Fabrication shops that weld small steel frames in batches can't find enough welders. They need a six-axis welding arm on its own stand, with wire feeder and torch fitted, that works three shifts beside a welding table. The hall is dry but full of spatter, fume and grinding dust, at 5 to 45 °C.

The arm plugs into an existing control cabinet with six 230 V servo outputs, 24 V for brakes and an RS-422 position link. It carries a bought 350 A torch with collision sensor, and a 5.5 kg feeder with four M6 threads on 185 × 120 mm. The 1.2 mm wire comes from a drum and takes a set if bent tighter than 126 mm. Every joint must hold without power, and be freed by hand one at a time.

The maker is a machine builder that cuts its own gears but can't finish hardened tooth flanks in house. No single casting or forming tool may cost more than €25,000.

| Target or limit | Value |
|---|---|
| Yearly volume | 1,000 |
| Works cost, without cabinet | at most €15,000 |
| Payload at tool flange | 5 kg |
| Tool flange | ISO 9409-1-40-4-M6 |
| Horizontal reach, vertical axis to wrist centre | at least 1,300 mm |
| Turn about the vertical | at least 300° |
| Speed | 120°/s for the three main axes, 280°/s for the three wrist axes |
| Return to a taught point | within 0.1 mm |
| Wrist width, to enter fixtures | at most 120 mm |
| Level of the arm's base above the floor | 500 to 700 mm |
| Floor area of the stand | at most 600 × 600 mm |
| Mass with stand and welding gear | at most 360 kg |
| Tipping moment, stand and fixings | 2,000 Nm |
| Protection | IP54 |
| Safety | ISO 10218-1 |

# The design

## What reach and 5 kg ask of the shoulder

A shoulder 150 mm in front of the vertical axis, a 600 mm lower arm and a forearm of 720 mm with a 120 mm rise give the reach. With the lower arm 70° forward, that is 150 + 600 × sin 70° + √(720² + 120²) = 1,444 mm.

The hard load case is that same pose. I estimate 48 kg at the elbow: upper arm, wrist, feeder, payload and half a connecting rod. That asks 48 × 9.81 × 0.6 × sin 70° = 265 Nm. The lower arm, about 16 kg at half height, adds 44 Nm, so holding alone takes about 310 Nm.

## Keeping the elbow motor off the elbow

A motor at the elbow is the simplest drive for axis 3. But motor, output gear and shaft weigh about 13 kg before any housing, and would add 72 Nm to axis 2 at 70°. So both gearboxes sit at the shoulder. The far one turns a 170 mm crank, and a 600 mm rod carries its motion to a lug behind the elbow. The forearm then keeps its angle to the floor while the lower arm swings.

The price is the rod's lever. The control keeps the arms within 70° of square, where the lever shrinks to 170 × cos 70° = 58 mm. Axis 3 is therefore rated at 200 Nm, or 3.4 kN in the rod.

## Springs instead of a counterweight

Balancing 310 Nm with a weight on a 0.3 m lever takes about 110 kg, which breaks the mass limit. Two tension springs of 7 mm wire run from the gearbox tops to the elbow axis instead. At 10 N/mm each pulls 55 N on the upright arm and 1,385 N at 70°. On a lever of 168 mm the pair gives 464 Nm. It overbalances the arm by about 150 Nm, well inside the drive's 380 Nm. The wire then bears 1.29 × 8 × 1,385 × 37 / (π × 7³) = 490 MPa, with its curvature counted in.

## One gear train, used three times

Six bought precision reducers would take a large share of the works cost, while the maker cuts gears anyway. Axes 1 to 3 therefore share one spur train: 93/12 × 63/15 × 80/19 = 137:1. A 3.1 Nm motor gives 3.1 × 137 × 0.9 = 382 Nm. At 120°/s it turns at 2,740 rpm, and its rated speed is 900 W / 3.1 Nm = 2,770 rpm.

- **Axis 1** carries no weight torque. The stretched arm, the frame and the geared-up motor rotor have roughly 50 kg m² together, so 380 Nm brings them to full speed in about 0.28 s. A crossed-roller bearing of 90 × 210 mm carries the frame.
- **Axis 2** peaks at 850 Nm, which is 850 / 0.093 = 9.1 kN on the last gear's 32 mm face. Two tapered bearings hold the output shaft, and a third bearing carries the arm's other cheek.
- **Axis 3** needs about 80 Nm for payload, wrist and forearm, before the motors and feeder behind the elbow take some back.

The train's gears are case-hardening steel 16MnCr5, turned, hobbed and hardened. Their flanks go out for grinding, because the backlash depends on it; the wrist's bevel gears go out for lapping.

## A wrist that enters a fixture

The small motors are 72 mm square. Two side by side make 144 mm, too wide for a 120 mm wrist. They sit behind the elbow instead, and drive the wrist through belts and two 10 mm shafts inside the forearm. Belt, bevel and spur stages give 1.92 × 2.67 × 5 = 25.6:1. Motor pulleys of 20 teeth would make it 32:1, but when axes 5 and 6 add up at full speed, that asks about 2,990 rpm of a motor rated near 2,470. With 25 teeth it is 2,390 rpm, and each motor still gives 0.85 × 25.6 × 0.9 = 19.6 Nm, more than either axis is rated at. At axis 5's peak of 25 Nm a shaft carries only 25 / 13.3 = 1.9 Nm, friction aside.

Axis 5 is rated at 15 Nm, so 5 kg may lie 15 / 49 = 0.31 m from its axis. Axis 6 has 8 Nm, which allows 0.16 m off centre. The two limits don't hold at once: axis 6 is driven through axis 5, so its torque can add to the load on axis 5's gears. Axis 4 turns the whole forearm at 46:1 with 35 Nm, against 15 Nm for 5 kg held 0.31 m to the side.

## Iron below, aluminium above

The base, frame, bearing carrier and crank are ductile iron. One frame casting holds both shoulder gearboxes, so their bores are cut in one piece. Lower arm, rod, elbow housing and forearm are aluminium A356. An iron lower arm would weigh about 26 kg more, and use most of the mass in hand.

A die for an arm over 700 mm long exceeds the tooling limit. The large pieces are sand castings, which ask for 1.5° of draft, 3 mm of machining stock and openings for the cores. The wrist's cheeks and tilt body are small and detailed, so they are investment-cast. Shafts, pins and caps are turned, and brackets and belt covers are laser-cut sheet.

## The stand and three bolts

The stand is a 300 mm square tube between two plates, welded from S235. Two M16 bolts with locating sleeves hold the base's rear feet, and a third comes up from below at the front, 380 mm away. At 2,000 Nm the front bolt sees 2,000 / 0.38 = 5.3 kN, and a rear bolt at worst 2,000 / 0.354 = 5.7 kN. Tightened to 190 Nm, an M16 clamps with about 70 kN. The front bolt pulls on the top plate 85 mm past the column, which gives 5,300 × 85 / (170 × 20² / 6) = 40 MPa, where S235 yields at 225 MPa.

## Cables through a turning centre

A loop outside the base would snag in the cell, so the harness rises through axis 1. Jacketed cable won't take ±170° in so short a length. The jackets end in the frame, and loose cores and thin screened pairs twist over about 0.2 m, at some 850° per metre. The harness then follows the rod, with free bows at crank and elbow. Torch hose and supply lines stay outside, where they can be changed quickly.

Motors with brakes and resolvers, bearings, seals, belts, feeder, sensor and torch are bought. A battery-backed board in the base reads the resolvers and reports over RS-422. Six buttons beside it free the brakes.

## Building and servicing it

Each gearbox's two intermediate shafts are meshed with the large gear and go in as one. The lower arm and crank are lowered between the housings first. The upper arm is built on the bench, then pinned on. The springs go on with the arm upright, where each pulls only 55 N. Motors come out with their pinions. The wrist comes off alone, after four screws and two couplings reached through plugged holes.

## Check against the brief

- **Volume:** the casting and hobbing routes suit 1,000 a year; line capacity is to be tested.
- **Works cost:** not costed. The repeated gear train, own gears and one cover casting for both gearboxes serve it. The €25,000 limit per tool isn't costed either; sand casting serves that.
- **Payload:** met statically, as long as the torques on axes 5 and 6 add up to no more than 15 Nm. Axis 3's 300 Nm peak puts 5.2 kN in the rod when the arms are fully folded or stretched, just over the 5 kN static rating of its bearings. Either the peak is cut to 290 Nm there, or the rod gets larger bearings. They must be inspected after a crash.
- **Tool flange:** met, four M6 on a 40 mm circle, with 50 mm register, 25 mm recess and 6 mm pin hole.
- **Reach:** met, 1,444 mm.
- **Turn:** met, 340°.
- **Speed:** met, also when axes 5 and 6 add up at full speed: 2 × 280 / 6 × 25.6 = 2,390 rpm, of a motor rated near 2,470. Axis 4 asks 280 / 6 × 46 = 2,150 rpm of the same type.
- **Return to a point:** to be tested when approached from one side. Missed from both sides: 0.64 mrad of lost motion on axis 1 is 0.9 mm at full reach, even with ground flanks. Will the buyer accept approach from one side? If not, axes 1 to 5 need preloaded gears, whose strength, room and cost are to be worked out: axis 5's 1.4 mrad alone is 0.12 mm at the tool flange, which axis 6 only turns on the spot.
- **Wrist width:** met, 104 mm over the bosses.
- **Base level:** met, 600 mm.
- **Floor area:** met, 540 × 500 mm.
- **Mass:** to be weighed. The 225 kg quoted for an arm of this type, 88 kg for the stand and 11 kg for the welding gear make 324 kg.
- **Tipping moment:** met by calculation in top plate and base bolts. Four M20 bonded anchors, which the model leaves out, hold the foot plate, and the most loaded one is pulled with 2,000 / 0.637 = 3.1 kN. The stand as a whole is to be tested, since their hold depends on the hall's floor. Unanchored it would tip, as its weight holds only 324 × 9.81 × 0.25 = 795 Nm; the anchors must take the full 2,000 Nm.
- **IP54, three shifts, 5 to 45 °C:** to be tested, with spatter and grinding dust. The springs' fatigue life at up to 490 MPa isn't shown, and must be worked out first.
- **ISO 10218-1:** to be tested. Axes 1 to 4 have hard stops, axes 5 and 6 have none; the risk assessment must settle whether they need them.
- **Holding and hand release:** each axis has a brake and a release button; the brakes' holding torque is to be tested. Freed at 70°, the lower arm is driven up by the springs with about 150 Nm; a way to hold it is still to be designed.
- **Cabinet and feeder connections:** met for the feeder, with four M6 screws on 185 × 120 mm. Six motors, their brakes and the RS-422 link are wired to two sockets. The buyer must say whether the cabinet's plugs fit these, and whether it can feed the release buttons 24 V from ahead of its brake relay.
- **Wire bend:** missed. With the arm fully forward the conduit's free span tightens to an estimated 100 mm. It must be led to the drum with more room: where its free end is held, and how long the span must be, is to be worked out over the arm's whole range.

The conduit's new way, preloaded gears, a cure for the rod's bearings and a way to hold the freed lower arm are not in the model that follows. The conduit's way, the cure for the rod's bearings, the hold for the lower arm, the buyer's answers and what follows from them, the risk assessment, the costing and all open sums and tests must come before its release.

design.py (build123d, millimetres) builds the pieces and their assembly, and ends with product, the parts list, where each made piece names the folder of its shop programs. Its other words: bodies: what moves as one, the first standing still; joins: how the copies of a body hold; joints: a tree, each at 0 in the pose drawn; loops: pins that close a linkage; couples: gears, screws, belts and cables; springs: their two ends; order: each copy with the way it comes from, and how far; show: about six seconds of the product at work; stands: false if it is held, hung or bolted down; mounted: what a wall, door or bench holds; yearly: how many are made in a year; spec: the ratings, loads, sizes and flows of such a product; drives: what moves each axis; tools: tool points with their payload; harnesses: wires and cables with their ends, holds and runs, cut to length; tolerances: datums, sizes and fits that matter, by piece. Part 1 of 5:

FILE: design.py
import math
from collections import namedtuple
from functools import cache

from build123d import *


Gear = namedtuple("Gear", "module teeth shift width backlash")
Bearing = namedtuple("Bearing", "bore outside width")
Motor = namedtuple("Motor", "side flange length spigot screw circle collar shaft nose grub box")

# Links. In each link's own frame x points to the rear, y to the far side and z up.
SHOULDER_X, SHOULDER_Z = -150, 475
LOWER_ARM, ELBOW_RISE, FOREARM, FLANGE_FACE = 600, 120, 720, 85
CRANK = 170

TURNED, LEANING, RAISED, BENT = 7, 57, 32, 115

# Shop practice
DRAFT, STOCK, LEAD_IN = 1.5, 3, 0.5
SNUG, TIGHT, FIRM, HEAVY = 0.01, 0.03, 0.05, 0.08  # interference, from a bearing's k5 seat to a large hub
BOND, SLIP, SHIM, GRIP = 0.03, 0.04, 0.5, 0.4  # play of a bonded and of a sliding seat; nominal shim; a shaft's end short of what its washer clamps
# Backlash off each tooth. Spur flanks are ground after hardening, and bevels are lapped in pairs.
# On fixed centres a mesh takes 0.055 (last stage of axes 1 to 3), 0.07 (of axis 4) or 0.08 (the faster ones) of centre error and run-out; the wrist's meshes are set.
# Lost motion: 0.64 mrad on axes 1 to 3, 0.8 on axis 4, 1.4 on axis 5 and 2.7 on axis 6.
BULL_PLAY, ROLL_PLAY, FAST_PLAY, SET_PLAY = 0.02, 0.025, 0.03, 0.01
THROW = 0.2  # of the eccentric pins that set the wrist's idlers
ECCENTRIC_STOCK = 2 * THROW + 0.08  # on the diameter that is ground off centre
MARK = 2.2  # width of the grooves that line up across a joint at its zero
LIP_ANGLE, LIP_DROP = 25, {35: 3, 65: 4, 70: 4, 85: 4.5, 100: 5.5, 140: 7}  # DIN 3760: the cone ahead of a seal's track, and how much smaller it begins
PITCH = {3: 0.5, 4: 0.7, 5: 0.8, 6: 1, 8: 1.25, 10: 1.5, 12: 1.75, 16: 2, 20: 2.5}
PLUG_PITCH = 1.5
CLEAR = {3: 3.4, 4: 4.5, 5: 5.5, 6: 6.6, 8: 9, 10: 11, 12: 13.5, 16: 18.5}
HEAD = {3: 5.5, 4: 7, 5: 8.5, 6: 10, 8: 13, 10: 16, 12: 18, 16: 24}
HEX_KEY = {3: 2.5, 4: 3, 5: 4, 6: 5, 8: 6, 10: 8, 12: 10, 16: 14}

# Pedestal
PEDESTAL, PLATE, FOOT_PLATE = 600, 20, 15  # height and foot plate
COLUMN, COLUMN_X, COLUMN_WALL, COLUMN_CORNER = 300, 45, 6, 15
ANCHORS = [(COLUMN_X + x, y) for x in (-235, 235) for y in (-215, 215)]

# Base
BASE_R, BASE_REAR, BASE_HALF, BASE_SKIRT, BASE_RIM, BASE_WALL = 212, 364, 180, 10, 80, 9
BASE_SEAT, BASE_BORE, BASE_UNDER = 140, 70, 120
REAR_FEET, FRONT_FOOT = [(190, -200), (190, 200)], (-245, 0)
REAR_FOOT_TOP, FRONT_FOOT_TOP = 48, 36
FRONT_BOLT, FRONT_THREAD, SOLE_R, SOLE_LEDGE = (-190, 0), 31, 22, 30  # the front foot's sole reaches inward, and is bolted from below
SLEEVE_D, SLEEVE_IN_PLATE, SLEEVE_IN_FOOT = 25, 8, 15  # locating sleeves round both rear bolts
FLOOR_SHEET, FLOOR_INSET = 2, 2  # the sheet that shuts the base from below
STOP_PIN, STOP_PIN_D, STOP_PIN_SEAT, STOP_PIN_TOP = (-200, 0), 20, 50, 162
BASE_PLUG, BASE_BOSS_TOP, BASE_TIE, BASE_EARTH, BASE_CEILING = (20, -180), 88, (205, 30), (215, -30), 131
ZERO_ANGLE, ZERO_R, ZERO_PAD_TOP, ZERO_SHEET, ZERO_HALF, ZERO_TICK, ZERO_THREAD = -104, 128, 134, 2, 7, 9, (3, 6)
BOX_FRONT, BOX_TOP, BOX_RIDGE, BOX_SLOPE = 226, 210, 250, 47
RAMP_FOOT, RAMP_HEAD, RATING_PLATE, RATING_AT = (20, 58), (190, 140), (45, 90, 0.5), (140, -128)
PANEL_SIZE, PANEL_SHEET = (150, 330), 4  # connector plate
PANEL_SCREWS = [(x, y) for x in (-66, 66) for y in (-152, 0, 152)]
POWER_SOCKET, SIGNAL_SOCKET, BOARD_AT = (22, -78), (-24, -25), (0, 72)
SOCKET_SCREWS = [(at[0] + s * x, at[1] + t * y) for at, x, y in ((POWER_SOCKET, 16, 51.5), (SIGNAL_SOCKET, 12, 12)) for s in (-1, 1) for t in (-1, 1)]
EARTH_STUD, LOCK_WASHER = (30, -5), (5.3, 10, 0.6)
BUTTONS, BUTTON_D, BUTTON_DEPTH = [(x, y) for x in (-42, -18) for y in (-120, -94, -68)], 12, 20
TIE_SHEET, TIE_WIDTH, TIE_OFFSET, TIE_HEIGHT, TIE_EYE = 3, 16, 14, 50, (8, 34)
BOARD_SIZE, BOARD_THICK, BOARD_GAP = (100, 120), 1.6, 10
BOARD_HOLES = [(x, y) for x in (-45, 45) for y in (-55, 0, 55)]
BATTERY, BATTERY_PEG = (-6, -42), (23.24, -6)  # AA holder, Keystone 2460
LINK_NETS = ("+24V", "GND", "TX+", "TX-", "RX+", "RX-")

# Bearings and shaft seals
MAIN_BEARING, MAIN_SEAL = Bearing(90, 210, 25), Bearing(140, 160, 13)
MAIN_INNER_CIRCLE, MAIN_OUTER_CIRCLE = 112, 187
BIG_TAPER, SHOULDER_SEAL, THIRD_BEARING = Bearing(70, 100, 20), Bearing(70, 90, 7), Bearing(70, 100, 16)
SLOW_BEARING, FAST_BEARING = Bearing(20, 42, 15), Bearing(15, 35, 11)
ELBOW_BEARING, ROD_BEARING = Bearing(25, 47, 15), Bearing(20, 42, 12)
NOSE_SEAL, TAIL_SEAL, GUIDE_SEAL = Bearing(100, 115, 9), Bearing(85, 100, 9), Bearing(65, 80, 8)
ELBOW_SEAL, PIVOT_SEAL, END_CAP = Bearing(35, 42, 4), Bearing(22, 28, 4), (62, 7)
B6000, B6900, B6904, B6805 = Bearing(10, 26, 8), Bearing(10, 22, 6), Bearing(20, 37, 9), Bearing(25, 37, 7)
B6800, B688, B696, FLANGE_SEAL = Bearing(10, 19, 5), Bearing(8, 16, 5), Bearing(6, 15, 5), Bearing(25, 32, 4)
CAGE_ROOM = {BIG_TAPER: (92, 4), SLOW_BEARING: (37, 3), ELBOW_BEARING: (42, 3)}  # behind a tapered bearing's cup: the bore of its abutment, and the free depth in it
RETAINER = 0.3  # sheet of the ring that keeps the grease in the upper slow bearing of axis 1, which stands above the oil

# O-rings (bore, cord) and their grooves, which squeeze them by 20 to 25%
MOTOR_RING, CAP_RING, PANEL_RING = (80, 1.5), (96, 2.5), (250, 2)
MOTOR_GROOVE, CAP_GROOVE, PANEL_GROOVE = (84.2, 1.15), (193.7, 197), (3.5, 2.8, 1.5)
LARGE_LID_RING, SMALL_LID_RING, LID_GROOVE = (63, 1.5), (46, 1.5), (2.1, 1.15)
TILT_RING, TILT_GROOVE = (64.77, 2.62), (3.2, 2.3)  # X-ring AS568-145; it turns, so it is squeezed by 12% only

# Gear train of axes 1, 2 and 3, three spur stages, 137 : 1
BULL, SLOW_PINION = Gear(2, 93, -0.4, 32, BULL_PLAY), Gear(2, 12, 0.4, 37, BULL_PLAY)
SLOW_WHEEL, FAST_PINION = Gear(1.5, 63, -0.45, 16, FAST_PLAY), Gear(1.5, 15, 0.45, 20, FAST_PLAY)
FAST_WHEEL, MOTOR_PINION = Gear(1, 80, 0, 14, FAST_PLAY), Gear(1, 19, 0, 16, FAST_PLAY)
TRAIN_SPAN = 102  # slow shaft to motor
BOSS_TOP, BULL_Z, FAST_WHEEL_Z, SLOW_WHEEL_Z = 100, 102, 120, 137  # levels along the shafts, from the robot's middle
BOX_INNER, BOX_FLOOR, BOX_FACE, COVER_FLANGE, MOTOR_FACE, COVER_BOSS, HUB_FACE = 68, 80, 155, 166, 175, 179, 198
SHAFT_END, SHAFT_FLOOR, SHAFT_TOP, SHAFT_CIRCLE, DOWEL_CIRCLE, SHAFT_PILOT = 45, 170, 192, 42, 54, 20
TURN_LEVEL, TURN_ANGLE, TURN_SWING, TURN_RAISE = 86, 10, -85, 45  # how the same train lies on axis 1

# Frame and shoulder gearboxes
FRAME_FOOT, FRAME_R, DECK, CEILING = TURN_LEVEL + BOSS_TOP, 121, 265, TURN_LEVEL + BOX_FACE
CARRIER_LOW, CARRIER_UNDER = 150, BASE_SEAT + MAIN_BEARING.width
BOX_TILT, BOX_R, BOX_TIP, BOX_TIP_R, BOX_WALL = 45, 140, 188, 92, 10
BOX_CREST = 102  # level at which gearboxes and motor tower are widest: the gap's cores form what lies within, and the pattern the rest
COVER_CIRCLE, CAP_CIRCLE, CAP_R = 246, 128, 74
COVER_SIDE_SCREWS = [(72, 108), (150, 87), (222, 68)]
MOTOR_CUT = 55.5  # half width of the cut that faces a cover's motor pad; it runs out over both sides of the pad
DOWEL_FLOAT = 0.5  # each way, of a gearbox's second dowel in its slot
DOWEL_POSITION = 0.015  # the zone that holds the axis of a driving dowel's hole
OIL_PLUGS, PLUG_FACE = [(-44, 86), (178, -71)], 184
LAND_FACE, LAND_THREADS = 176, [(134, 93), (165, 91)]  # the wedge at the cover's edge, with two threads for a hose clamp
GUIDE_BORE, GUIDE_D, GUIDE_CIRCLE, GUIDE_FLANGE, TUBE_COLLAR, LOOM_D = 50, 58, 80, 6, (70, 2), 28
LOOM_GROMMET, CORE_GROMMET = Bearing(LOOM_D, GUIDE_BORE, 14), Bearing(20, 30, 5)  # one grips the jacketed cables in the frame, the other their loose cores in the base
BRIDGE_Z, BRIDGE_SHEET, BRIDGE_SCREWS = 48, 4, [(0, -88), (0, 88)]
TURN_PLUG, DRAIN_PLUG, DRAIN_FACE, LEVEL_PLUG, LEVEL_FACE = (140, 45), (165, -25), CARRIER_UNDER + 2, (105, 231), 92  # oil of axis 1
DECK_NIPPLE = DECK - 0.5  # spot face of the nipple that greases the upper slow bearing
ANCHOR_Z, ANCHOR_INNER, LUG_SCREW = 168, 138, (-16, 152)  # the ears stand 4 outside the springs' coils
LUG_WIDTH, LUG_SHEET, LUG_FOOT, LUG_KNEE, LUG_BEND, LUG_EAR, LUG_EYE, LUG_RIM = 54, 6, 143, 186, 40, 49, 28, 22

# Balancing springs: close-wound, 10 N/mm. Each pulls with 55 N on the upright arm and 1380 N at 70 degrees, where its wire bears 490 MPa.
SPRING_Y, SPRING_D, SPRING_WIRE, SPRING_COILS = 112, 44, 7, 48.5
EYE_R, EYE_WIDTH, EYE_REACH, EYE_BUSH, EYE_WASHER = 16, 20, 20, Bearing(20, 23, 15), (20.1, 28, 2)
EYE_THREAD, EYE_PITCH, EYE_COILS, EYE_CORE, EYE_END = 34, 8, 2.5, 22, 45  # the round thread spreads the coils on it, and so locks itself
SPRING_R, SPRING_DEAD = (SPRING_D - SPRING_WIRE) / 2, 2 * EYE_COILS * EYE_PITCH + SPRING_WIRE
SPRING_FREE = SPRING_COILS * SPRING_WIRE + SPRING_DEAD

# Lower arm: height, front, rear, half width
ARM_ROWS = [(60, -76, 30, 61), (130, -76, 26, 59), (200, -76, 24, 56), (300, -76, 24, 51), (400, -75, 24, 47),
            (470, -70, 25, 46), (535, -53, 28, 45), (600, -35, 35, 44)]
ARM_WALL, FOOT_R, FOOT_HUB, FORK_INNER, FORK_OUTER, FOOT_BOSS, ARM_HEAD = 7, 120, 66, 47, 63, 18, 44
FRONT_BUFFER, REAR_BUFFER = (-84, 492), (12, 300)
# Stops of axis 2, under two degrees past each end: the normal of the foot's edge there, and the way along that edge to the buffers
SHOULDER_STOPS, STOP_REACH, STOP_BLOCK, STOP_BASE, STOP_Y, STOP_THREAD = [(-49.5, 1), (10.5, -1)], 73, (46, 20, 20), 4, 57.5, (6, 14)
ARM_ZERO = (-117, 51)  # the flat on the foot that carries the zero plate of axis 2
CRANK_INNER, ROD_HALF, ROD_SIDE, ROD_EYE, PIN_SHANK = 16, 13, 19, 28, 25
# Stops of axis 3, a degree past each end: the rod meets a block in the lower arm, folded or stretched, and the crank's heel meets one on the frame
LINK_BLOCK, LINK_BASE, LINK_SCREWS, LINK_THREAD, LINK_POCKET, LINK_RIB = (70, 25, 25), 6, [(-20, 0), (20, 0)], (6, 12), (82, 42), (96, 11)
CRANK_STOP, HEEL_ANGLE, HEEL_FACE, HEEL_REACH, HEEL_R = 66, 63, 104, 133, 6
ROD_WAY, ROD_WAY_FLOOR, ROD_WAY_TOP = ROD_HALF + 4, 20, LOWER_ARM + 45  # the rod's room in the arm's back while the block gives
EYE_WINDOW, CORE_WINDOW = (410, 462), (495, 550)

# Upper arm: stations along axis 4, from the elbow
NOSE, FRONT_SEAT, REAR_SEAT, CASE_FRONT, CASE_FACE, CASE_BACK = -145, -100, 0, 45, 72, 86
BARREL_R, CORED_R, CASE_R, CHEEK_BOSS, CHEEK_INNER, CHEEK_SEAT, CHEEK_FACE = 62, 44, 95, 46.5, 50, 54, 73
ELBOW_SEAL_TOP = CHEEK_SEAT - CAGE_ROOM[ELBOW_BEARING][1]
ELBOW_CAP_TOP, NIPPLE_FACE, NIPPLE_Z = 85, 26, 77.8
PAD_FACE, PAD_SCREWS, ELBOW_HUBS = 97, (-120, 0), (36, 29)
FOREARM_REAR, TUBE_FLANGE, TUBE_END, TUBE_BORE, TUBE_PILOT, FOREARM_CIRCLE, TUBE_CIRCLE = -148, -128, 70, 50, 52, 85.5, 60
ROLL_GEAR, ROLL_PINION = Gear(1, 158, -0.45, 16, ROLL_PLAY), Gear(1, 15, 0.45, 20, ROLL_PLAY)  # axis 4, 46 : 1
ROLL_WHEEL, ROLL_MOTOR_PINION = Gear(0.8, 83, -0.3, 10, FAST_PLAY), Gear(0.8, 19, 0.3, 12, FAST_PLAY)
ROLL_ANGLE, ROLL_SWING, ROLL_MOTOR_FACE, ROLL_FLOOR, ROLL_WHEEL_X, ROLL_GEAR_X = -33, -13, 12, 28, 34, 52
# Stop of axis 4, two degrees past each end: a pin in the large gear runs in a groove of the cover, which ends in two buffers
ROLL_STOP, ROLL_STOP_R, ROLL_PIN, ROLL_PIN_ANGLE, ROLL_PIN_X = 152, 65, (10, 24), -90, 56
ROLL_GROOVE, ROLL_GROOVE_FLOOR, ROLL_BUFFER, ROLL_BUFFER_SEAT = 13, 82, (20, 12), 19.5
DRIVE_BACK, DRIVE_FLOOR, DRIVE_FACE, DRIVE_END, MOTOR_PLATE, BELT_X = 88, 96, 126, 79, 10, (104, 118)
SHAFT_Y, SHAFT_D, SHAFT_FLAT, COUPLING, WRIST_MOTOR_Z = 15, 10, 4, -566, 40.2
BELT_PITCH, BELT_WIDTH, BIG_PULLEY, SMALL_PULLEY, PULLEY_BORE, BELT_TRAVEL = 3, 9, 48, 25, 9, 2  # 10 teeth in mesh
BELT_BACK, BELT_TOOTH, BELT_GROOVE, HUB_SCREW = 1.27, 1.14, 0.9, (4, 10)  # GT3 3M: 2.41 over back and tooth
WINDOW, WINDOW_SHEET, WINDOW_SCREWS, NUT_RECESS = 26, 1.5, [(-19, 112), (19, 112)], 7
KEY_HOLE, KEY_HOLES = 9, [(s * SHAFT_Y, 9 - COUPLING) for s in (-1, 1)]
PLATE_SCREWS = [(s * 43, s * y) for s in (-1, 1) for y in (-50, 14)]
PINION_REACH, ROLL_REACH = 56, 33
PIVOT_THREAD, LOCKNUT_THREAD, ROLL_MOTOR_THREAD = (4, 25), (68, 78), 12

# Wrist: x from axis 5 to the rear, levels outward from its middle
WRIST_REAR, WRIST_HALF, WRIST_HIGH, WRIST_SIDE, WRIST_BOSS, WRIST_R = 130, 26.5, 37, 43, 52, 40
SHIELD, SHIELD_BORE, BEVEL_ROOM = 0.5, 62, 49
DRUM_R, DRUM_HALF, NOSE_R, NOSE_END, NOSE_CAP, NOSE_CIRCLE = 38, 26, 25.5, 60, 10, 44
WRIST_WHEEL, IDLER, CROSS_PINION = Gear(0.8, 85, 0, 7.5, SET_PLAY), Gear(0.8, 41, 0, 7, SET_PLAY), Gear(0.8, 17, 0, 7.5, SET_PLAY)
SPUR_Z, CHEEK_FLOOR, WRIST_WEB, WRIST_CAP, TILT_CIRCLE = 27, 35, 5.5, 32, 50
IDLER_Z, IDLER_SEAT = (SPUR_Z + (WRIST_WHEEL.width - width) / 2 for width in (IDLER.width, B6000.width))
IDLER_SHOULDER, IDLER_FLANGE, IDLER_WEB, IDLER_THREAD, IDLER_NUT, SPANNER_HOLE, CROSS_X = 13.5, 20, (37.5, 39.5), (8, 1), 17, 2.5, 66.4
BEVEL_WHEEL, BEVEL_PINION, MITRE = Gear(1.25, 32, -0.3, 7, SET_PLAY), Gear(1.25, 12, 0.3, 7, SET_PLAY), Gear(1.5, 20, 0, 6, SET_PLAY)
MITRE_BACK, PINION_SEAT, PINION_THROAT, NOSE_SEAT, NOSE_FRONT = 19, 92, 17, 27, NOSE_END - SHIM
DRIVE_PIN, DRIVE_PIN_Z, DRIVE_PIN_FLOOR, DRIVE_CIRCLE = (4, 14), 18.5, 32.7, 16.5  # four, tight in mitre gear and twist wheel: 364 N each at the peak of axis 6
KEEPER, KEEPER_CIRCLE, KEEPER_RECESS, KEEPER_ROOM, DRUM_RELIEF = (34, 54, 1.5), 46, (30, 56), 30, 0.3  # the plate that takes the mitre gear's thrust
BEVEL_RUN = (0.46, 1.03)  # share of the cone's length over which the tooth gaps run
WRIST_SCREWS, POCKET_FROM, POCKET_TO = [(35, 0), (0, 30), (-35, 0), (0, -30)], 80.5, 120
CHEEK_SCREWS, CHEEK_DOWELS = [(70, 28.5), (70, -28.5), (104, 17), (104, -17)], [(121, 17), (121, -17)]
PILOT_SIZE, PILOT_SCREWS, ZERO_SCREW = (58, 40, 5), [(0, 13), (0, -13)], (58, 10)
TOOL_CIRCLE, TOOL_REGISTER, TOOL_RECESS = 40, 50, 25  # ISO 9409-1-40-4-M6

# Servo motors with brake and resolver
LARGE = Motor(side=100, flange=10, length=132, spigot=80, screw=8, circle=115, collar=22, shaft=19, nose=25, grub=(5, 5), box=84)
SMALL = Motor(side=72, flange=8, length=186, spigot=50, screw=5, circle=82, collar=14, shaft=9, nose=38, grub=(3, 3), box=60)
END_SHIELD, MOTOR_LID, LID_STOCK, LID_TIE = 26, 10, 2, (0, -38)
COLLAR, MOTOR_FLAT, GRUB_REACH, PULLEY_GRUB = 4, 1, 12, 9  # the shaft's shoulder, the depth of its flat, and the set screws of pinions and pulleys

# Welding gear
RAIL_SHEET, POSTS, BRACKET_TOP, BRACKET_END, HOSE_REST = 6, (105, 290), 214, 462, 170
FEEDER_FRONT, FEEDER_REAR, FEEDER_HALF, FEEDER_LOW, FEEDER_SEAM, FEEDER_TOP = 82, 392, 88, 222, 268, 425
FEEDER_SCREWS = [(x, y) for x in POSTS for y in (-60, 60)]
ADAPTER, SENSOR, HOLDER, SENSOR_CIRCLE, HOLDER_PIN, TORCH_LOCK = 12, 71, 13, 71, 12, 13
TORCH_PIVOT, TORCH_TILT, TORCH_HALF = (128, 52), 12, 22


def polar(radius, angle, about=(0, 0)):
    return about[0] + radius * math.cos(math.radians(angle)), about[1] + radius * math.sin(math.radians(angle))


def circle(diameter, count, first=0, about=(0, 0)):
    return [polar(diameter / 2, first + 360 * k / count, about) for k in range(count)]


def heading(a, b):
    return math.degrees(math.atan2(b[1] - a[1], b[0] - a[0]))


def centres(a, b):
    return a.module * (a.teeth + b.teeth) / 2


def tip(gear):
    return gear.module * (gear.teeth / 2 + 1 + gear.shift)


def journal(bearing):
    return bearing.bore + SNUG


def resolver_nets(axis):
    return "EXC+", "EXC-", f"SIN{axis}+", f"SIN{axis}-", f"COS{axis}+", f"COS{axis}-", "SCREEN"


def between(a, reach_a, b, reach_b):
    """The point at these distances from a and b, to the left of the way from a to b."""
    span = math.dist(a, b)
    return polar(reach_a, heading(a, b) + math.degrees(math.acos((reach_a**2 + span**2 - reach_b**2) / (2 * reach_a * span))), a)


def train(angle=0, swing=0):
    """Slow shaft, fast shaft and motor of a main axis."""
    slow = polar(centres(BULL, SLOW_PINION), angle)
    motor = polar(TRAIN_SPAN, angle + swing, slow)
    return slow, between(slow, centres(SLOW_WHEEL, FAST_PINION), motor, centres(FAST_WHEEL, MOTOR_PINION)), motor


O = (0, 0)
SLOW, FAST, MOTOR = train()
TURN_SLOW, TURN_FAST, TURN_MOTOR = train(TURN_ANGLE, TURN_SWING)
TURN_MOTOR_FACE = TURN_LEVEL + MOTOR_FACE + TURN_RAISE
COVER_SCREWS = [polar(COVER_CIRCLE / 2, a) for a in range(90, 271, 45)] + [(u, s * v) for u, v in COVER_SIDE_SCREWS for s in (1, -1)]
COVER_DOWELS = [polar(128, 157.5), (266, 0)]
CARRIER_SCREWS = [polar(113, a) for a in range(60, 271, 30)] + [(112, 88), (163, 52), (191, 0), (190, -66), (172, -118), (115, -122), (60, -113)]
CARRIER_DOWELS = [polar(113, 165), (198, -32)]
ROLL_SHAFT = polar(centres(ROLL_GEAR, ROLL_PINION), ROLL_ANGLE)
ROLL_MOTOR = polar(centres(ROLL_WHEEL, ROLL_MOTOR_PINION), ROLL_SWING, ROLL_SHAFT)
ROLL_PIN_AT, ROLL_SWEEP = polar(ROLL_STOP_R, ROLL_PIN_ANGLE), ROLL_STOP + math.degrees((ROLL_PIN[0] + ROLL_BUFFER[0]) / 2 / ROLL_STOP_R)
ROLL_BUFFERS = [polar(ROLL_STOP_R, ROLL_PIN_ANGLE + s * ROLL_SWEEP) for s in (-1, 1)]
CASE_SCREWS = [polar(88, a) for a in (40, 90, 140, 190, 240)] + [(44, -82), (138, -80), (132, -18)]
FOREARM_SCREWS = circle(FOREARM_CIRCLE, 12, 15)
CASE_DOWELS, CASE_TIE = [polar(88, 165), (142, -38)], (138, -56)
IDLER_AT = between(O, centres(WRIST_WHEEL, IDLER), (CROSS_X, 0), centres(IDLER, CROSS_PINION))
DRIVE_PINS, KEEPER_SCREWS = circle(DRIVE_CIRCLE, 4), circle(KEEPER_CIRCLE, 4, 45)
IDLER_PIN = (IDLER_AT[0] - THROW, IDLER_AT[1])
FLOOR_SCREWS = [(x, s * y) for x, y in (*[polar(BASE_R - BASE_WALL, a) for a in (155, 115)], (80, 191), (250, 172), (340, 171), (BASE_REAR - BASE_WALL, 60)) for s in (-1, 1)]

# Planes inside the pieces; the near side comes first, and each normal points outward.
SIDES = [Plane(O, x_dir=(1, 0, 0), z_dir=(0, s, 0)) for s in (-1, 1)]
SHOULDER_SIDE = Plane((SHOULDER_X, 0, SHOULDER_Z), x_dir=(1, 0, 0), z_dir=(0, -1, 0))
BOXES = [Plane(SHOULDER_SIDE.origin, x_dir=Vector(1, 0, 0).rotate(Axis.Y, BOX_TILT), z_dir=side.z_dir) for side in SIDES]
PANEL = Plane(Pos(BOX_RIDGE, 0, BOX_TOP) * Rot(0, BOX_SLOPE, 0) * Pos(82, 0, 0))
RAMP = Plane(Pos(RAMP_FOOT[0], 0, RAMP_FOOT[1]) * Rot(0, -heading(RAMP_FOOT, RAMP_HEAD), 0))
TUBE = Plane((0, 0, ELBOW_RISE), x_dir=(0, 1, 0), z_dir=(1, 0, 0))
OUTWARD = Plane(O, x_dir=(0, 0, 1), z_dir=(-1, 0, 0))
STOP_SEATS = [Plane(SHOULDER_SIDE.location * Rot(0, 0, angle) * Pos(FOOT_HUB + STOP_BLOCK[2], along * STOP_REACH, s * STOP_Y) * Rot(0, -90, 90))
    for angle, along in SHOULDER_STOPS for s in (1, -1)]
CRANK_SEAT = Plane(SHOULDER_SIDE.location * Rot(0, 0, -CRANK_STOP - HEEL_ANGLE)
    * Pos(HEEL_FACE + LINK_BLOCK[2], HEEL_REACH, -(CRANK_INNER + SHAFT_END) / 2) * Rot(0, -90, 90))
ROD_SEAT = Plane((REAR_BUFFER[0], 0, REAR_BUFFER[1]), x_dir=(0, 0, 1), z_dir=(1, 0, 0))
ZERO_SEATS = [Plane(Rot(0, 0, ZERO_ANGLE) * face * Pos(0, -ZERO_TICK))
    for face in (Pos(ZERO_R + ZERO_HALF, 0, ZERO_PAD_TOP), Pos(ZERO_R, 0, FRAME_FOOT + STOCK) * Rot(0, 90 + DRAFT, 0) * Pos(30, 0))]
ZERO_SEATS.append(Plane((*ARM_ZERO, ZERO_TICK), x_dir=(0, 1, 0), z_dir=(-1, 0, 0)))
WINDOWS = [Plane(Rot(0, 0, a) * Plane.XZ.offset(DRIVE_END).location) for a in (180, 0)]
HUB_SIDES = [Plane.YZ, Plane.ZX]  # a shaft pulley's set screws bear on its key and on its shaft

# Keyed bores, and parallel keys: width, height, length
BULL_BORE, SLOW_BORE, WHEEL_BORE, ROLL_BORE, FLANGE_HUB = 72, 20.5, 20, 11, 15
BULL_KEY, WHEEL_KEY, ROLL_KEY, FLANGE_KEY, SMALL_KEY, PULLEY_KEY = (16, 10, 28), (6, 6, 12), (8, 7, 32), (5, 5, 10), (3, 3, 6), (3, 3, 10)
BULL_KEY_Z, SLOW_KEY_Z, FAST_KEY_Z = BULL_Z + 15, SLOW_WHEEL_Z + 9, FAST_WHEEL_Z + 6.5
ROLL_KEY_X, CROSS_KEY_Z, FLANGE_KEY_Z = ROLL_WHEEL_X + 5, SPUR_Z - 4, NOSE_END + 7

# Torch and its hoses
BOOT, TORCH_SOCKET, FEEDER_INLETS = 38, (-25, 318), [(-50, 290), (-15, 290), (20, 290), (55, 290)]
TORCH_AXIS, NECK_STEM, NECK_RADIUS, NECK_BEND, NOZZLE = 48, 38, 80, 30, 85
TORCH_STUD = (56, 42)
NECK_END = Plane(Pos(-NECK_RADIUS, 0, NECK_STEM) * Rot(0, -NECK_BEND, 0) * Pos(NECK_RADIUS, 0, 0))


# ---------------------------------------------------------------- Sketches and features


def outline(*corners):
    """A face through corners (x, y) or (x, y, radius)."""
    with BuildSketch() as sketch:
        Polygon(*[c[:2] for c in corners], align=None)
        for x, y, radius in (c for c in corners if len(c) > 2):
            fillet(sketch.vertices().sort_by_distance((x, y, 0))[0], radius)
    return sketch.face()


def oblong(x0, y0, x1, y1, radius=0):
    return outline(*[(x, y, radius) if radius else (x, y) for x, y in ((x0, y0), (x1, y0), (x1, y1), (x0, y1))])


def disc(radius, at=O):
    return Face(Wire.make_circle(radius, Plane(at)))


def hull(*rounds):
    """The face that a band round circles (x, y, radius) encloses, taken anticlockwise."""
    pairs = list(zip(rounds, rounds[1:] + rounds[:1]))
    ways = [heading(a, b) - math.degrees(math.acos((a[2] - b[2]) / math.dist(a[:2], b[:2]))) for a, b in pairs]
    edges = []
    for (a, b), way, after in zip(pairs, ways, ways[1:] + ways[:1]):
        edges.append(Edge.make_line(polar(a[2], way, a), polar(b[2], way, b)))
        edges.append(Edge.make_three_point_arc(*[polar(b[2], way + (after - way) % 360 * k / 2, b) for k in range(3)]))
    return Face(Wire(edges))


def pad(shape, start, end, draft=0, edge=0, on=Plane.XY, mode=Mode.ADD):
    """Extrudes a sketch between two levels of a plane; it narrows by the draft, and its far edge is rounded."""
    way = 1 if end > start else -1
    shape = Pos(0, 0, start) * (shape if shape.normal_at().Z * way > 0 else -shape)
    with BuildPart() as lump:
        extrude(shape, abs(end - start), taper=draft)
        if edge:
            fillet(lump.faces().sort_by(Axis.Z)[-(way > 0)].edges(), edge)
    add(on * lump.part, mode=mode)


def pocket(shape, start, end, draft=0, edge=0, on=Plane.XY):
    pad(shape, start, end, draft, edge, on, Mode.SUBTRACT)


def parted(shape, half, edge=0, on=Plane.XZ, mode=Mode.ADD):
    """A pad to both sides of a parting plane, each with draft."""
    with BuildPart() as lump:
        for end in (half, -half):
            pad(shape, 0, end, DRAFT, edge, on)
    add(lump.part, mode=mode)


def crown(half):
    """How much higher a face with draft is at the parting plane than so far from it."""
    return half * math.tan(math.radians(DRAFT))


def crowned(shape, start, end, draft=0, edge=0, on=Plane.XY):
    """A pad that lies in the parting plane y = 0. Both its ends fall away from that plane by the draft, and its far edge is rounded."""
    way = 1 if end > start else -1
    side = Plane(on.origin, x_dir=on.z_dir, z_dir=(0, 1, 0))
    with BuildPart() as lump:
        pad(shape, start - way, end + way, draft, on=on)
        parted(oblong(min(start, end), -400, max(start, end), 400), 160, on=side, mode=Mode.INTERSECT)
        if edge:
            rims = lump.faces().filter_by(lambda face: way * face.normal_at().dot(on.z_dir) > 0.99).edges()
            fillet([rim for rim in rims if rims.count(rim) == 1], edge)
    add(lump.part)


def blend(radius):
    """Rounds the corners that the last feature has made with the rest of a casting."""
    fillet(edges(Select.NEW), radius)


def spun(profile):
    """A solid of revolution through (radius, z) or (radius, z, chamfer)."""
    points = []
    for before, corner, after in zip(profile[-1:] + profile, profile, profile[1:] + profile[:1]):
        here = Vector(corner[0], 0, corner[1])
        points += [here + (Vector(p[0], 0, p[1]) - here).normalized() * corner[2] for p in (before, after)] if len(corner) > 2 else [here]
    return Solid.revolve(Face(Wire.make_polygon(points)), 360, Axis.Z)


def turned(profile, at=(O,), on=Plane.XY, mode=Mode.ADD):
    solid = spun(profile)
    add([on * Pos(*p) * solid for p in at], mode=mode)


def stepped(start, *steps, bore=0, lead=LEAD_IN):
    """A shaft or ring from a level through steps (diameter, up to level), with lead-ins at both ends."""
    levels = [start] + [z for _, z in steps]
    skin = [p for (d, z), low in zip(steps, levels) for p in ((d / 2, low), (d / 2, z))]
    core = [(bore / 2, z, lead) if bore else (0, z) for z in (levels[-1], start)]
    turned([(*skin[0], lead), *skin[1:-1], (*skin[-1], lead), *core])


def bored(at, mouth, *steps, on=Plane.XY, lead=0):
    """Holes from a face through steps (diameter, down to level); what stands just proud of the face goes too."""
    way = 1 if steps[0][1] > mouth else -1
    r = steps[0][0] / 2
    rim = [(r + lead, mouth - way * STOCK), (r + lead, mouth), (r, mouth + way * lead)] if lead else [(r, mouth - way * STOCK)]
    wall = [p for (d, z), (after, _) in zip(steps, [*steps[1:], (0, 0)]) for p in ((d / 2, z), (after / 2, z))]
    turned([(0, mouth - way * STOCK), *rim, *wall], at, on, Mode.SUBTRACT)


def seat(at, mouth, *steps, on=Plane.XY):
    """A bore to H7 with a lead-in."""
    bored(at, mouth, *steps, on=on, lead=LEAD_IN)


def dowel_seats(at, d, mouth, end):
    """A reamed hole for the first dowel, and for the second a slot that points at it, so that their distance may scatter."""
    hole, slot = at
    ends = [polar(s * DOWEL_FLOAT, heading(hole, slot), slot) for s in (-1, 1)]
    seat([hole], mouth, (d, end))
    pocket(hull(*[(*p, (d + SLIP) / 2) for p in ends]), mouth, end)
    pocket(hull(*[(*p, (d + SLIP) / 2 + LEAD_IN) for p in ends]), mouth, mouth + 2 * LEAD_IN, 45)


def tapped(at, d, mouth, end, on=Plane.XY):
    """Blind threads from a face to a level; the tap drill goes two pitches further and ends in its point."""
    way, core = (1 if end > mouth else -1), (d - PITCH[d]) / 2
    floor = end + way * 2 * PITCH[d]
    point = floor + way * core * math.tan(math.radians(20))
    turned([(0, mouth), (d / 2, mouth), (d / 2, end), (core, end), (core, floor), (0, point)], at, on, Mode.SUBTRACT)


def ring_groove(ring, width, face, floor, on=Plane.XY):
    """A groove in a face for a sealing ring (bore, cord)."""
    inner, outer = (sum(ring) - width) / 2, (sum(ring) + width) / 2
    turned([(inner, face), (outer, face), (outer, floor), (inner, floor)], on=on, mode=Mode.SUBTRACT)


def lip_lead(d, edge, way):
    """The cone at the edge of a seal's track that opens the lip."""
    drop = LIP_DROP[round(d)] / 2
    turned([(d / 2 - drop, edge), (d / 2 + drop, edge), (d / 2 + drop, edge + way * 2 * drop / math.tan(math.radians(LIP_ANGLE)))], mode=Mode.SUBTRACT)


def zero_mark(start, end, face, floor, on=Plane.XY):
    pocket(hull((*start, MARK / 2), (*end, MARK / 2)), face, floor, on=on)


def half_tooth(gear, radius, teeth):
    """Half the angle that an involute tooth of 20 degrees covers at a radius, less its backlash."""
    angle, pitch = math.radians(20), gear.module * teeth / 2
    here = math.acos(min(1, pitch * math.cos(angle) / radius))
    thick = gear.module * (math.pi / 2 + 2 * gear.shift * math.tan(angle)) - gear.backlash
    return math.degrees(thick / (2 * pitch) + math.tan(angle) - angle - math.tan(here) + here)


def teeth(gear, start):
    """Cuts spur teeth into a blank from a level upward; one tooth points along x."""
    root = tip(gear) - 2.25 * gear.module
    foot = max(root, gear.module * gear.teeth / 2 * math.cos(math.radians(20)))
    radii, step, edges = (foot, foot + 0.4 * (tip(gear) - foot), tip(gear) + 0.1), 360 / gear.teeth, []
    for k in range(gear.teeth):
        rise, fall = ([polar(r, k * step + s * half_tooth(gear, r, gear.teeth)) for r in (root, *radii)] for s in (-1, 1))
        edges += [Edge.make_three_point_arc(*rise[1:]), Edge.make_line(rise[3], fall[3]), Edge.make_three_point_arc(*fall[1:])]
        edges += [Edge.make_line(*flank[:2]) for flank in (rise, fall) if foot > root]
        edges.append(Edge.make_line(fall[0], polar(root, (k + 1) * step - half_tooth(gear, root, gear.teeth))))
    gaps = Face(Wire.make_circle(tip(gear) + 1), [Wire(edges)])
    extrude(Pos(0, 0, start) * gaps, gear.width, dir=(0, 0, 1), mode=Mode.SUBTRACT)


def cone_point(gear, mate, height, inner=False):
    """Radius and level from the apex of a point so far above a bevel gear's pitch cone, at the outer or inner end."""
    cone, reach = math.atan2(gear.teeth, mate.teeth), gear.module * math.hypot(gear.teeth, mate.teeth) / 2
    share = 1 - inner * gear.width / reach
    return share * (reach * math.sin(cone) + height * math.cos(cone)), share * (reach * math.cos(cone) - height * math.sin(cone))


def bevel_rim(gear, mate):
    """The blank's corners: inner tip, outer tip, outer root."""
    top, low = gear.module * (1 + gear.shift), gear.module * (gear.shift - 1.6)
    return [cone_point(gear, mate, h, inner) for h, inner in ((top, True), (top, False), (low, False))]


def bevel_gap(gear, mate):
    """Corners of the tooth gap that lies along x, at the outer end; all its faces run to the apex."""
    virtual = gear.teeth / math.cos(math.atan2(gear.teeth, mate.teeth))
    flank = []
    for share in (1.15, 0.45, -0.25, -0.75, -1.25):
        height = gear.module * (share + gear.shift)
        radius = gear.module * virtual / 2 + height
        up, side = polar(radius, 180 / virtual - half_tooth(gear, radius, virtual))
        flank.append((cone_point(gear, mate, up - gear.module * virtual / 2), side))
    flank.insert(0, (cone_point(gear, mate, gear.module * (1.6 + gear.shift)), flank[0][1]))
    return [Vector(r, s * side, z) for s in (-1, 1) for (r, z), side in flank[::-s]]


def bevel_teeth(gear, mate):
    gap = Solid.make_loft([Wire.make_polygon([p * share for p in bevel_gap(gear, mate)]) for share in BEVEL_RUN], ruled=True)
    add([gap.rotate(Axis.Z, 360 * k / gear.teeth) for k in range(gear.teeth)], mode=Mode.SUBTRACT)


def keyseat(d, key, middle):
    """A seat toward x for a parallel key (width, height, length) to DIN 6885."""
    width, height, length = key
    pocket(hull(*[(0, middle + s * (length - width) / 2, width / 2) for s in (-1, 1)]), d / 2 - 0.6 * height, d / 2 + 0.1, on=Plane.YZ)


def keyway_depth(d, key):
    return d / 2 + 0.4 * key[1] + 0.2


def keyway(d, key, start, end):
    pocket(oblong(0, -key[0] / 2, keyway_depth(d, key), key[0] / 2), start, end)


# ---------------------------------------------------------------- Pedestal and base


@cache
def make_foot_plate():
    with BuildPart() as part:
        pad(oblong(COLUMN_X - 270, -250, COLUMN_X + 270, 250, 20), 0, FOOT_PLATE)
        bored(ANCHORS, FOOT_PLATE, (22, 0))
        bored([(COLUMN_X, 0)], FOOT_PLATE, (220, 0))
    return part.part


@cache
def make_column():
    with BuildPart() as part:
        with BuildSketch():
            RectangleRounded(COLUMN, COLUMN, COLUMN_CORNER)
            RectangleRounded(COLUMN - 2 * COLUMN_WALL, COLUMN - 2 * COLUMN_WALL, COLUMN_CORNER - COLUMN_WALL, mode=Mode.SUBTRACT)
        extrude(amount=PEDESTAL - PLATE - FOOT_PLATE)
    return part.part


@cache
def make_top_plate():
    """All three feet are bolted to it: the rear two on locating sleeves, the front one from below, behind its overhanging toe."""
    side = [(-218, 165, 10), (-185, 238, 10), (265, 238, 15)]
    with BuildPart() as part:
        pad(outline(*[(x, -y, r) for x, y, r in side], *side[::-1]), -PLATE, 0)
        seat(REAR_FEET, 0, (SLEEVE_D, -SLEEVE_IN_PLATE), (CLEAR[16], -PLATE))
        bored([FRONT_BOLT], 0, (CLEAR[16], -PLATE))
        bored([(x, s * y) for x, y in ((-190, 140), (-120, 205)) for s in (-1, 1)], 0, (12, -PLATE))
        bored([(COLUMN_X, 0)], 0, (220, -PLATE))
    return part.part


def base_plan(inset=0):
    return hull((0, 0, BASE_R - inset), *[(180, s * (BASE_HALF - 15), 16 - inset) for s in (-1, 1)])


def box_plan(inset=0):
    return hull((0, 0, BASE_HALF + 4 - inset), *[(BASE_REAR - 16, s * (BASE_HALF - 16), 16 - inset) for s in (-1, 1)])


def sole_plan(more=0):
    return hull((*STOP_PIN, SOLE_R + more), (*FRONT_BOLT, SOLE_R + more))


def box_side(inset=0):
    """The ramp and the connector box, seen from the side."""
    slope = math.radians(BOX_SLOPE)
    ridge = BOX_RIDGE + (STOCK - 1.9 * inset) / math.sin(slope)
    foot = (BASE_REAR + 5, BOX_TOP - (BASE_REAR + 5 - ridge) * math.tan(slope))
    return outline((RAMP_FOOT[0] + inset, 0), (BASE_REAR + 5, 0), foot, (ridge + inset / math.tan(slope), BOX_TOP - inset),
                   (BOX_FRONT + 2 + inset, BOX_TOP - inset), (BOX_FRONT + inset, RAMP_HEAD[1] - inset, 5),
                   (RAMP_HEAD[0] + inset / 4, RAMP_HEAD[1] - inset, 20), (RAMP_FOOT[0] + inset, RAMP_FOOT[1] - inset / 2))


def panel_opening(more=0):
    return oblong(-56 - more, -142 - more, 56 + more, 142 + more, 12 + more)


@cache
def base_outside():
    with BuildPart() as part:
        pad(box_side(), -BASE_R - 5, BASE_R + 5, on=Plane.XZ)
        for s in (-1, 1):
            pad(oblong(193, s * 167, BOX_FRONT + 9, s * BASE_R), 130, BOX_TOP, DRAFT)
        pad(box_plan(), BASE_SKIRT, BOX_TOP + 5, DRAFT, mode=Mode.INTERSECT)
        pad(base_plan(), BASE_SKIRT, BASE_RIM, DRAFT, 6)
        blend(8)
        turned([(0, 70), (192, 70), (190, BASE_RIM + 2), (118, 120), (113.5, 126), (113, CARRIER_LOW - 3), (0, CARRIER_LOW - 3)])
        for x, y in REAR_FEET:
            s = math.copysign(1, y)
            pad(hull(*[(30, s * 198, 10), (x, s * 160, 10), (x, y, 24)][::int(s)]), BASE_SKIRT, 42, DRAFT, 4)
            blend(8)
            pad(hull((x, s * 178, 10), (BASE_REAR - 8, s * 176, 10)), BASE_SKIRT, 32, DRAFT, 4)
            blend(5)
            pad(disc(27, (x, y)), BASE_SKIRT, REAR_FOOT_TOP + STOCK, DRAFT)
            pad(disc(27, (x, y)), BASE_SKIRT, -STOCK, DRAFT)
        toe = outline((-268, -22, 8), (-204, -36, 3), (-204, 36, 3), (-268, 22, 8))
        pad(toe, BASE_SKIRT, FRONT_FOOT_TOP + 2, DRAFT, 2)
        blend(8)
        pad(toe, BASE_SKIRT, -STOCK, DRAFT)
        pad(sole_plan(), BASE_SKIRT, -STOCK, DRAFT)
        for at in (STOP_PIN, BASE_PLUG):
            pad(disc(23, at), BASE_SKIRT, BASE_BOSS_TOP + STOCK, DRAFT)
        pad(oblong(-52, -150, -12, -105, 6), BASE_RIM, ZERO_PAD_TOP, 5, 3)  # carries the zero plate of axis 1
    return part.part


@cache
def base_room():
    with BuildPart() as part:
        pad(box_side(BASE_WALL), -BASE_R, BASE_R, on=Plane.XZ)
        pad(box_plan(BASE_WALL), BASE_SKIRT, BOX_TOP, DRAFT, mode=Mode.INTERSECT)
        pad(base_plan(BASE_WALL), BASE_SKIRT, BASE_RIM - BASE_WALL, DRAFT)
        turned([(0, 60), (188, 60), (187, BASE_RIM - BASE_WALL), (108, BASE_UNDER - 6), (0, BASE_UNDER - 6)])
        pad(disc(BASE_BORE / 2), 100, CARRIER_LOW)
        pad(panel_opening(), -20, STOCK + 1, on=PANEL)
        for at, radius in [(STOP_PIN, 22), *[(foot, 26) for foot in REAR_FEET]]:
            pocket(disc(radius, at), 0, BASE_RIM if at == STOP_PIN else REAR_FOOT_TOP + 8)
        pocket(disc(18, BASE_PLUG), 100, 66, DRAFT)
        for at in REAR_FEET + FLOOR_SCREWS:  # ledges and bosses for the floor
            pocket(disc(35 if at in REAR_FEET else 7, at), 0, BASE_SKIRT + 16)
        pocket(disc(SOLE_LEDGE, FRONT_BOLT), 0, BASE_SKIRT + 16)
        pocket(sole_plan(), 0, STOP_PIN_SEAT)
        for at in BRIDGE_SCREWS:
            pocket(disc(10, at), BASE_UNDER, BRIDGE_Z, DRAFT)
    return part.part


@cache
def make_base():
    spigot = (MAIN_BEARING.bore - SLIP) / 2
    with BuildPart() as part:
        add(base_outside())
        add(base_room(), mode=Mode.SUBTRACT)
        pocket(disc(400), 0, -10)
        turned([(0, BASE_SEAT + 4), (spigot, BASE_SEAT + 4), (spigot, BASE_SEAT), (72, BASE_SEAT), (72, BASE_SEAT - 2),
            (107, BASE_SEAT - 2), (107, CARRIER_LOW), (0, CARRIER_LOW)], mode=Mode.SUBTRACT)
        pocket(oblong(-120, -200, 120, 200), 0, 10, on=PANEL)
        bored(circle(MAIN_INNER_CIRCLE, 12), BASE_UNDER - 6, (15, BASE_UNDER), (CLEAR[8], BASE_SEAT))
        bored(REAR_FEET, REAR_FOOT_TOP + STOCK, (32, REAR_FOOT_TOP), (CLEAR[16], 0))
        seat(REAR_FEET, 0, (SLEEVE_D, SLEEVE_IN_FOOT))
        bored([FRONT_FOOT], FRONT_FOOT_TOP + 2, (32, FRONT_FOOT_TOP), (CLEAR[16], 0))
        tapped([FRONT_BOLT], 16, 0, FRONT_THREAD)
        for at in (STOP_PIN, BASE_PLUG):
            pocket(disc(24, at), BASE_BOSS_TOP, 130)
        seat([STOP_PIN], BASE_BOSS_TOP, (STOP_PIN_D, STOP_PIN_SEAT))
        bored([BASE_PLUG], BASE_BOSS_TOP, (16, 60))
        bored(PANEL_SCREWS, 0, (5, -17), on=PANEL)
        middle, width, depth = PANEL_GROOVE
        pocket(Face(panel_opening(middle + width / 2).outer_wire(), [panel_opening(middle - width / 2).outer_wire()]), 0, -depth, on=PANEL)
        bored([BASE_TIE, BASE_EARTH], BASE_CEILING - 1, (5, BASE_CEILING + BASE_WALL + 1))
        tapped(FLOOR_SCREWS, 5, BASE_SKIRT, BASE_SKIRT + 10)
        tapped(BRIDGE_SCREWS, 6, BRIDGE_Z, BRIDGE_Z + 14)
        tapped([O], ZERO_THREAD[0], 0, -ZERO_THREAD[1], ZERO_SEATS[0])
    return part.part

@cache
def make_base_floor():
    with BuildPart() as part:
        for plan in (base_plan, box_plan):
            pad(plan(FLOOR_INSET), BASE_SKIRT - FLOOR_SHEET, BASE_SKIRT)
        for foot in (oblong(-270, -38, -202.5, 38, 2), sole_plan(1.5), *[disc(28.5, at) for at in REAR_FEET]):
            pocket(foot, 0, BASE_SKIRT)
        bored(FLOOR_SCREWS, BASE_SKIRT, (CLEAR[5], 0))
    return part.part


@cache
def make_loom_bridge():
    """Holds the loom on axis 1, just above the floor."""
    with BuildPart() as part:
        for at in BRIDGE_SCREWS:
            pad(hull((0, 0, CORE_GROMMET.outside / 2 + 10), (*at, 10)), -BRIDGE_SHEET, 0)
        bored([O], 0, (CORE_GROMMET.outside, -BRIDGE_SHEET))
        bored(BRIDGE_SCREWS, 0, (CLEAR[6], -BRIDGE_SHEET))
    return part.part


@cache
def make_locating_sleeve():
    return sleeve(17, SLEEVE_D - SLIP, -SLEEVE_IN_PLATE, SLEEVE_IN_FOOT - 1, 1)


@cache
def make_stop_pin():
    with BuildPart() as part:
        stepped(STOP_PIN_SEAT, (STOP_PIN_D + FIRM, STOP_PIN_TOP), lead=1)
    return part.part


# ---------------------------------------------------------------- Axis 1 and the frame


def tub_plan(inset=0):
    return hull((0, 0, FRAME_R - inset), (TURN_MOTOR[0] + 12, TURN_MOTOR[1] - 4, 56 - inset), (*TURN_FAST, 73 - inset), (*TURN_SLOW, 80 - inset))


@cache
def carrier_outside():
    with BuildPart() as part:
        pad(tub_plan(), FRAME_FOOT + STOCK, CARRIER_UNDER, DRAFT)
        pad(disc(FRAME_R - 1), CARRIER_UNDER, CARRIER_LOW, DRAFT)
        for y in (-23, 9):
            pad(oblong(180, y, 199, y + 14, 4), FRAME_FOOT + STOCK, CARRIER_LOW, DRAFT)  # meets the stop pin
        pad(Rot(0, 0, ZERO_ANGLE) * oblong(100, -22, ZERO_R, 22, 4), FRAME_FOOT + STOCK, CARRIER_LOW, DRAFT)  # carries the other zero plate
        pocket(disc(MAIN_BEARING.outside / 2 - STOCK), CARRIER_LOW, CARRIER_UNDER - STOCK, DRAFT)
        pocket(disc(MAIN_SEAL.outside / 2 - STOCK - 3), CARRIER_LOW, FRAME_FOOT + STOCK, DRAFT)
    return part.part


@cache
def make_bearing_carrier():
    with BuildPart() as part:
        add(carrier_outside())
        pocket(disc(300), FRAME_FOOT, FRAME_FOOT + 10)
        seat([O], CARRIER_LOW, (MAIN_BEARING.outside + 0.1, CARRIER_UNDER), (MAIN_SEAL.outside, CARRIER_UNDER + 17), (MAIN_SEAL.outside - 6, FRAME_FOOT))
        tapped(circle(MAIN_OUTER_CIRCLE, 12, TURN_ANGLE + 15), 8, CARRIER_UNDER, CARRIER_UNDER + 15)
        train_pockets(TURN_SLOW, TURN_FAST, FRAME_FOOT, -1)
        bearing_pocket(TURN_MOTOR, B6000, FRAME_FOOT, -1, play=BOND)
        bored([DRAIN_PLUG], CARRIER_UNDER, (22, DRAIN_FACE), (12, FRAME_FOOT - 5), (14, FRAME_FOOT))
        tapped([O], ZERO_THREAD[0], 0, -ZERO_THREAD[1], ZERO_SEATS[1])
        bored(CARRIER_SCREWS, CARRIER_LOW, (11, FRAME_FOOT - 14), (CLEAR[6], FRAME_FOOT))
        seat(CARRIER_DOWELS, FRAME_FOOT, (8, FRAME_FOOT - 10))
    return part.part


def bearing_pocket(at, bearing, face, way, on=Plane.XY, shim=0, play=0):
    """A blind seat, relieved so that only the outer ring bears and the cage runs free."""
    depth, (bore, relief) = bearing.width + shim, CAGE_ROOM.get(bearing, (bearing.outside - 6, 1))
    seat([at], face, (bearing.outside + play, face + way * depth), (bore, face + way * (depth + relief)), on=on)


def cage_room(bearing, cup, way):
    """The step of a bore that lies behind a cup."""
    bore, depth = CAGE_ROOM[bearing]
    return bore, cup + way * depth


def train_pockets(slow, fast, face, way, on=Plane.XY, shim=0, retainer=0):
    """Seats for the bearings of both intermediate shafts. They are bored in one set-up with the dowel holes."""
    bearing_pocket(slow, SLOW_BEARING, face, way, on, shim + retainer)
    bearing_pocket(fast, FAST_BEARING, face, way, on, shim)


def motor_seat(at, face, end):
    """Takes a large motor: its O-ring, spigot, shaft and screws."""
    floor = face - MOTOR_GROOVE[1]
    bored([at], face, (MOTOR_GROOVE[0], floor))
    seat([at], floor, (LARGE.spigot, face - 4), (30, end))
    tapped(circle(LARGE.circle, 4, 45, at), LARGE.screw, face, face - 14)


def box_outline(inset=0):
    return hull((0, 0, BOX_R - inset), (BOX_TIP, 0, BOX_TIP_R - inset))


def trunk(inset=0):
    """The body that flares from the round foot up into both gearboxes. Its front has a ridge along the parting line."""

    def ring(front, half):
        side = [(front + inset, 62 - inset / 2), (front + 92 + inset / 2, half - inset), (40 - inset / 2, half - inset), (105 - inset, 55 - inset / 2)]
        return [(x, -y, 30 - inset) for x, y in side] + [(x, y, 30 - inset) for x, y in side[::-1]]

    def ridged(first, *corners):
        x, y, radius = first
        return outline((x, 0), (x + 3, y, radius), *corners[:-1], (x + 3, -y, radius))

    low = [(*polar((FRAME_R - 2 - inset) / math.cos(math.pi / 8), 202.5 + 45 * k), 100 - inset) for k in range(8)]
    return Solid.make_loft([Pos(0, 0, z) * ridged(*corners).outer_wire()
        for z, corners in ((FRAME_FOOT + 8, low), (262, ring(-178, 128)), (385, ring(-236, 142)))], ruled=True)


def shoulder_gap():
    """The way of lower arm and crank between the gearboxes, seen from the side."""
    return outline((-330, 432), (-215, 365, 60), (-110, DECK, 60), (260, DECK), (260, 700), (-330, 700))


def stop_lug():
    """The wedge on each gearbox's inner wall that backs the buffers of axis 2, seen from the side."""
    face, end = FOOT_HUB + STOP_BLOCK[2], STOP_REACH + STOP_BLOCK[0] / 2 + 2
    (first, _), (second, _) = SHOULDER_STOPS
    upper, lower = ([polar(end, angle + 90 * along, polar(reach, angle)) for reach in (face, face + 26)] for angle, along in SHOULDER_STOPS)
    apex = polar(face / math.cos(math.radians(second - first) / 2), (first + second) / 2)
    return outline(apex, lower[0], (*lower[1], 8), (*upper[1], 8), upper[0])


@cache
def frame_outside():
    """It is moulded on its side and parted in the middle, so the deck and the gap's floor are crowned."""
    tower = oblong(TURN_MOTOR[0] - 52, FRAME_FOOT + 30, TURN_MOTOR[0] + 52, TURN_MOTOR_FACE + STOCK + 2)
    with BuildPart() as part:
        add(trunk())
        for s in (1, -1):
            pocket(outline((SHOULDER_X - 4, SHOULDER_Z), (125, 196), (125, 500)), s * 200, 0, DRAFT, on=Plane.XZ)
            pocket(outline((-253, 392), (-192, 287, 6), (-154, 330), (-174, 392)), s * 150, s * 78, DRAFT, on=Plane.XZ)
        pad(tub_plan(), FRAME_FOOT - STOCK, FRAME_FOOT + 12, DRAFT, 3)
        pad(tub_plan(2), FRAME_FOOT + 11, FRAME_FOOT + 18, 70)
        crowned(hull((20, 0, 105), (TURN_MOTOR[0] + 12, TURN_MOTOR[1] - 4, 53), (*TURN_FAST, 70), (*TURN_SLOW, 77)), FRAME_FOOT, DECK + crown(BOX_INNER), DRAFT, 8)
        for box, s in zip(BOXES, (1, -1)):
            pad(box_outline(-1.5), BOX_CREST, BOX_FACE + STOCK, DRAFT, on=box)
            pad(box_outline(-1.5), BOX_CREST, BOX_INNER - 1, DRAFT, 32, box)
            pad(outline((-28, 120), (28, 120), (24, 186, 10), (-24, 186, 10)), s * ANCHOR_INNER, s * (BOX_FACE + STOCK), DRAFT, on=SHOULDER_SIDE)
            blend(6)
        for s in (1, -1):
            pocket(shoulder_gap(), s * BOX_INNER, 0, DRAFT, on=Plane.XZ)
            pad(stop_lug(), s * (BOX_FLOOR - 4), s * (STOP_Y - STOP_BLOCK[1] / 2), on=SHOULDER_SIDE)
        pad(oblong(-LINK_POCKET[0] / 2, -LINK_BLOCK[1] / 2 - 2, LINK_POCKET[0] / 2, BOX_INNER + 2 - CRANK_SEAT.origin.Y), 0, -BOX_WALL, on=CRANK_SEAT)
        pad(oblong(-FOOT_R - 3, -2.5, -90, 2.5), -BOX_CREST, -BOX_INNER, 1, on=SHOULDER_SIDE)  # pointer to the zero plate of axis 2
        for s in (1, -1):
            pad(tower, BOX_CREST, s * 51 - TURN_MOTOR[1], DRAFT, 6, Plane.XZ)
    return part.part


@cache
def frame_room():
    """The gear room of axis 1, open below."""
    with BuildPart() as part:
        add(trunk(BOX_WALL + 2))
        parted(outline((-215, 352), (-215, 211), (30, 211), (30, CEILING - STOCK - 1), (-19, CEILING - STOCK - 1)), 200, mode=Mode.INTERSECT)
        parted(outline((-230, 354), (-119, DECK - 14, 60), (0, DECK - 14), (0, 354)), BOX_FLOOR, mode=Mode.SUBTRACT)  # the gap's floor
        for s in (1, -1):
            pocket(outline((-81, 366), (-199, 246), (-240, 246), (-240, 366)), s * 200, s * BOX_INNER, DRAFT, on=Plane.XZ)
        pad(hull((0, 0, 104), (*TURN_MOTOR, 28), (*TURN_FAST, 55), (*TURN_SLOW, 62)), FRAME_FOOT - STOCK, CEILING - STOCK, 1)
        pad(disc(28, TURN_MOTOR), CEILING - 10, DECK + 5)
        pad(disc(GUIDE_SEAL.bore / 2 - STOCK), CEILING - 10, DECK + 10)
        corner = TURN_MOTOR[0] + 12, TURN_MOTOR[1] - 9
        pad(hull((*corner, 37), (*TURN_FAST, 46)), CEILING - STOCK, FRAME_FOOT + 22, edge=6)
        pad(disc(36, corner), CEILING - 10, DECK - 10, edge=6)
        pad(disc(41, TURN_MOTOR), DECK, TURN_MOTOR_FACE - 14, edge=6)
    return part.part


@cache
def gearbox_room():
    """The gear room of a shoulder gearbox, open outward."""
    with BuildPart() as part:
        pad(box_outline(BOX_WALL - 1), BOX_FACE + STOCK, BOX_FLOOR, 1, 20)
        for at in COVER_SCREWS + COVER_DOWELS:
            pocket(disc(12, at), BOX_FLOOR - 1, BOX_FACE + STOCK + 1, 1)
        pocket(hull((0, 0, 62), (*SLOW, 31), (*FAST, 27)), BOX_FLOOR - 1, BOSS_TOP + STOCK, 3)
    return part.part
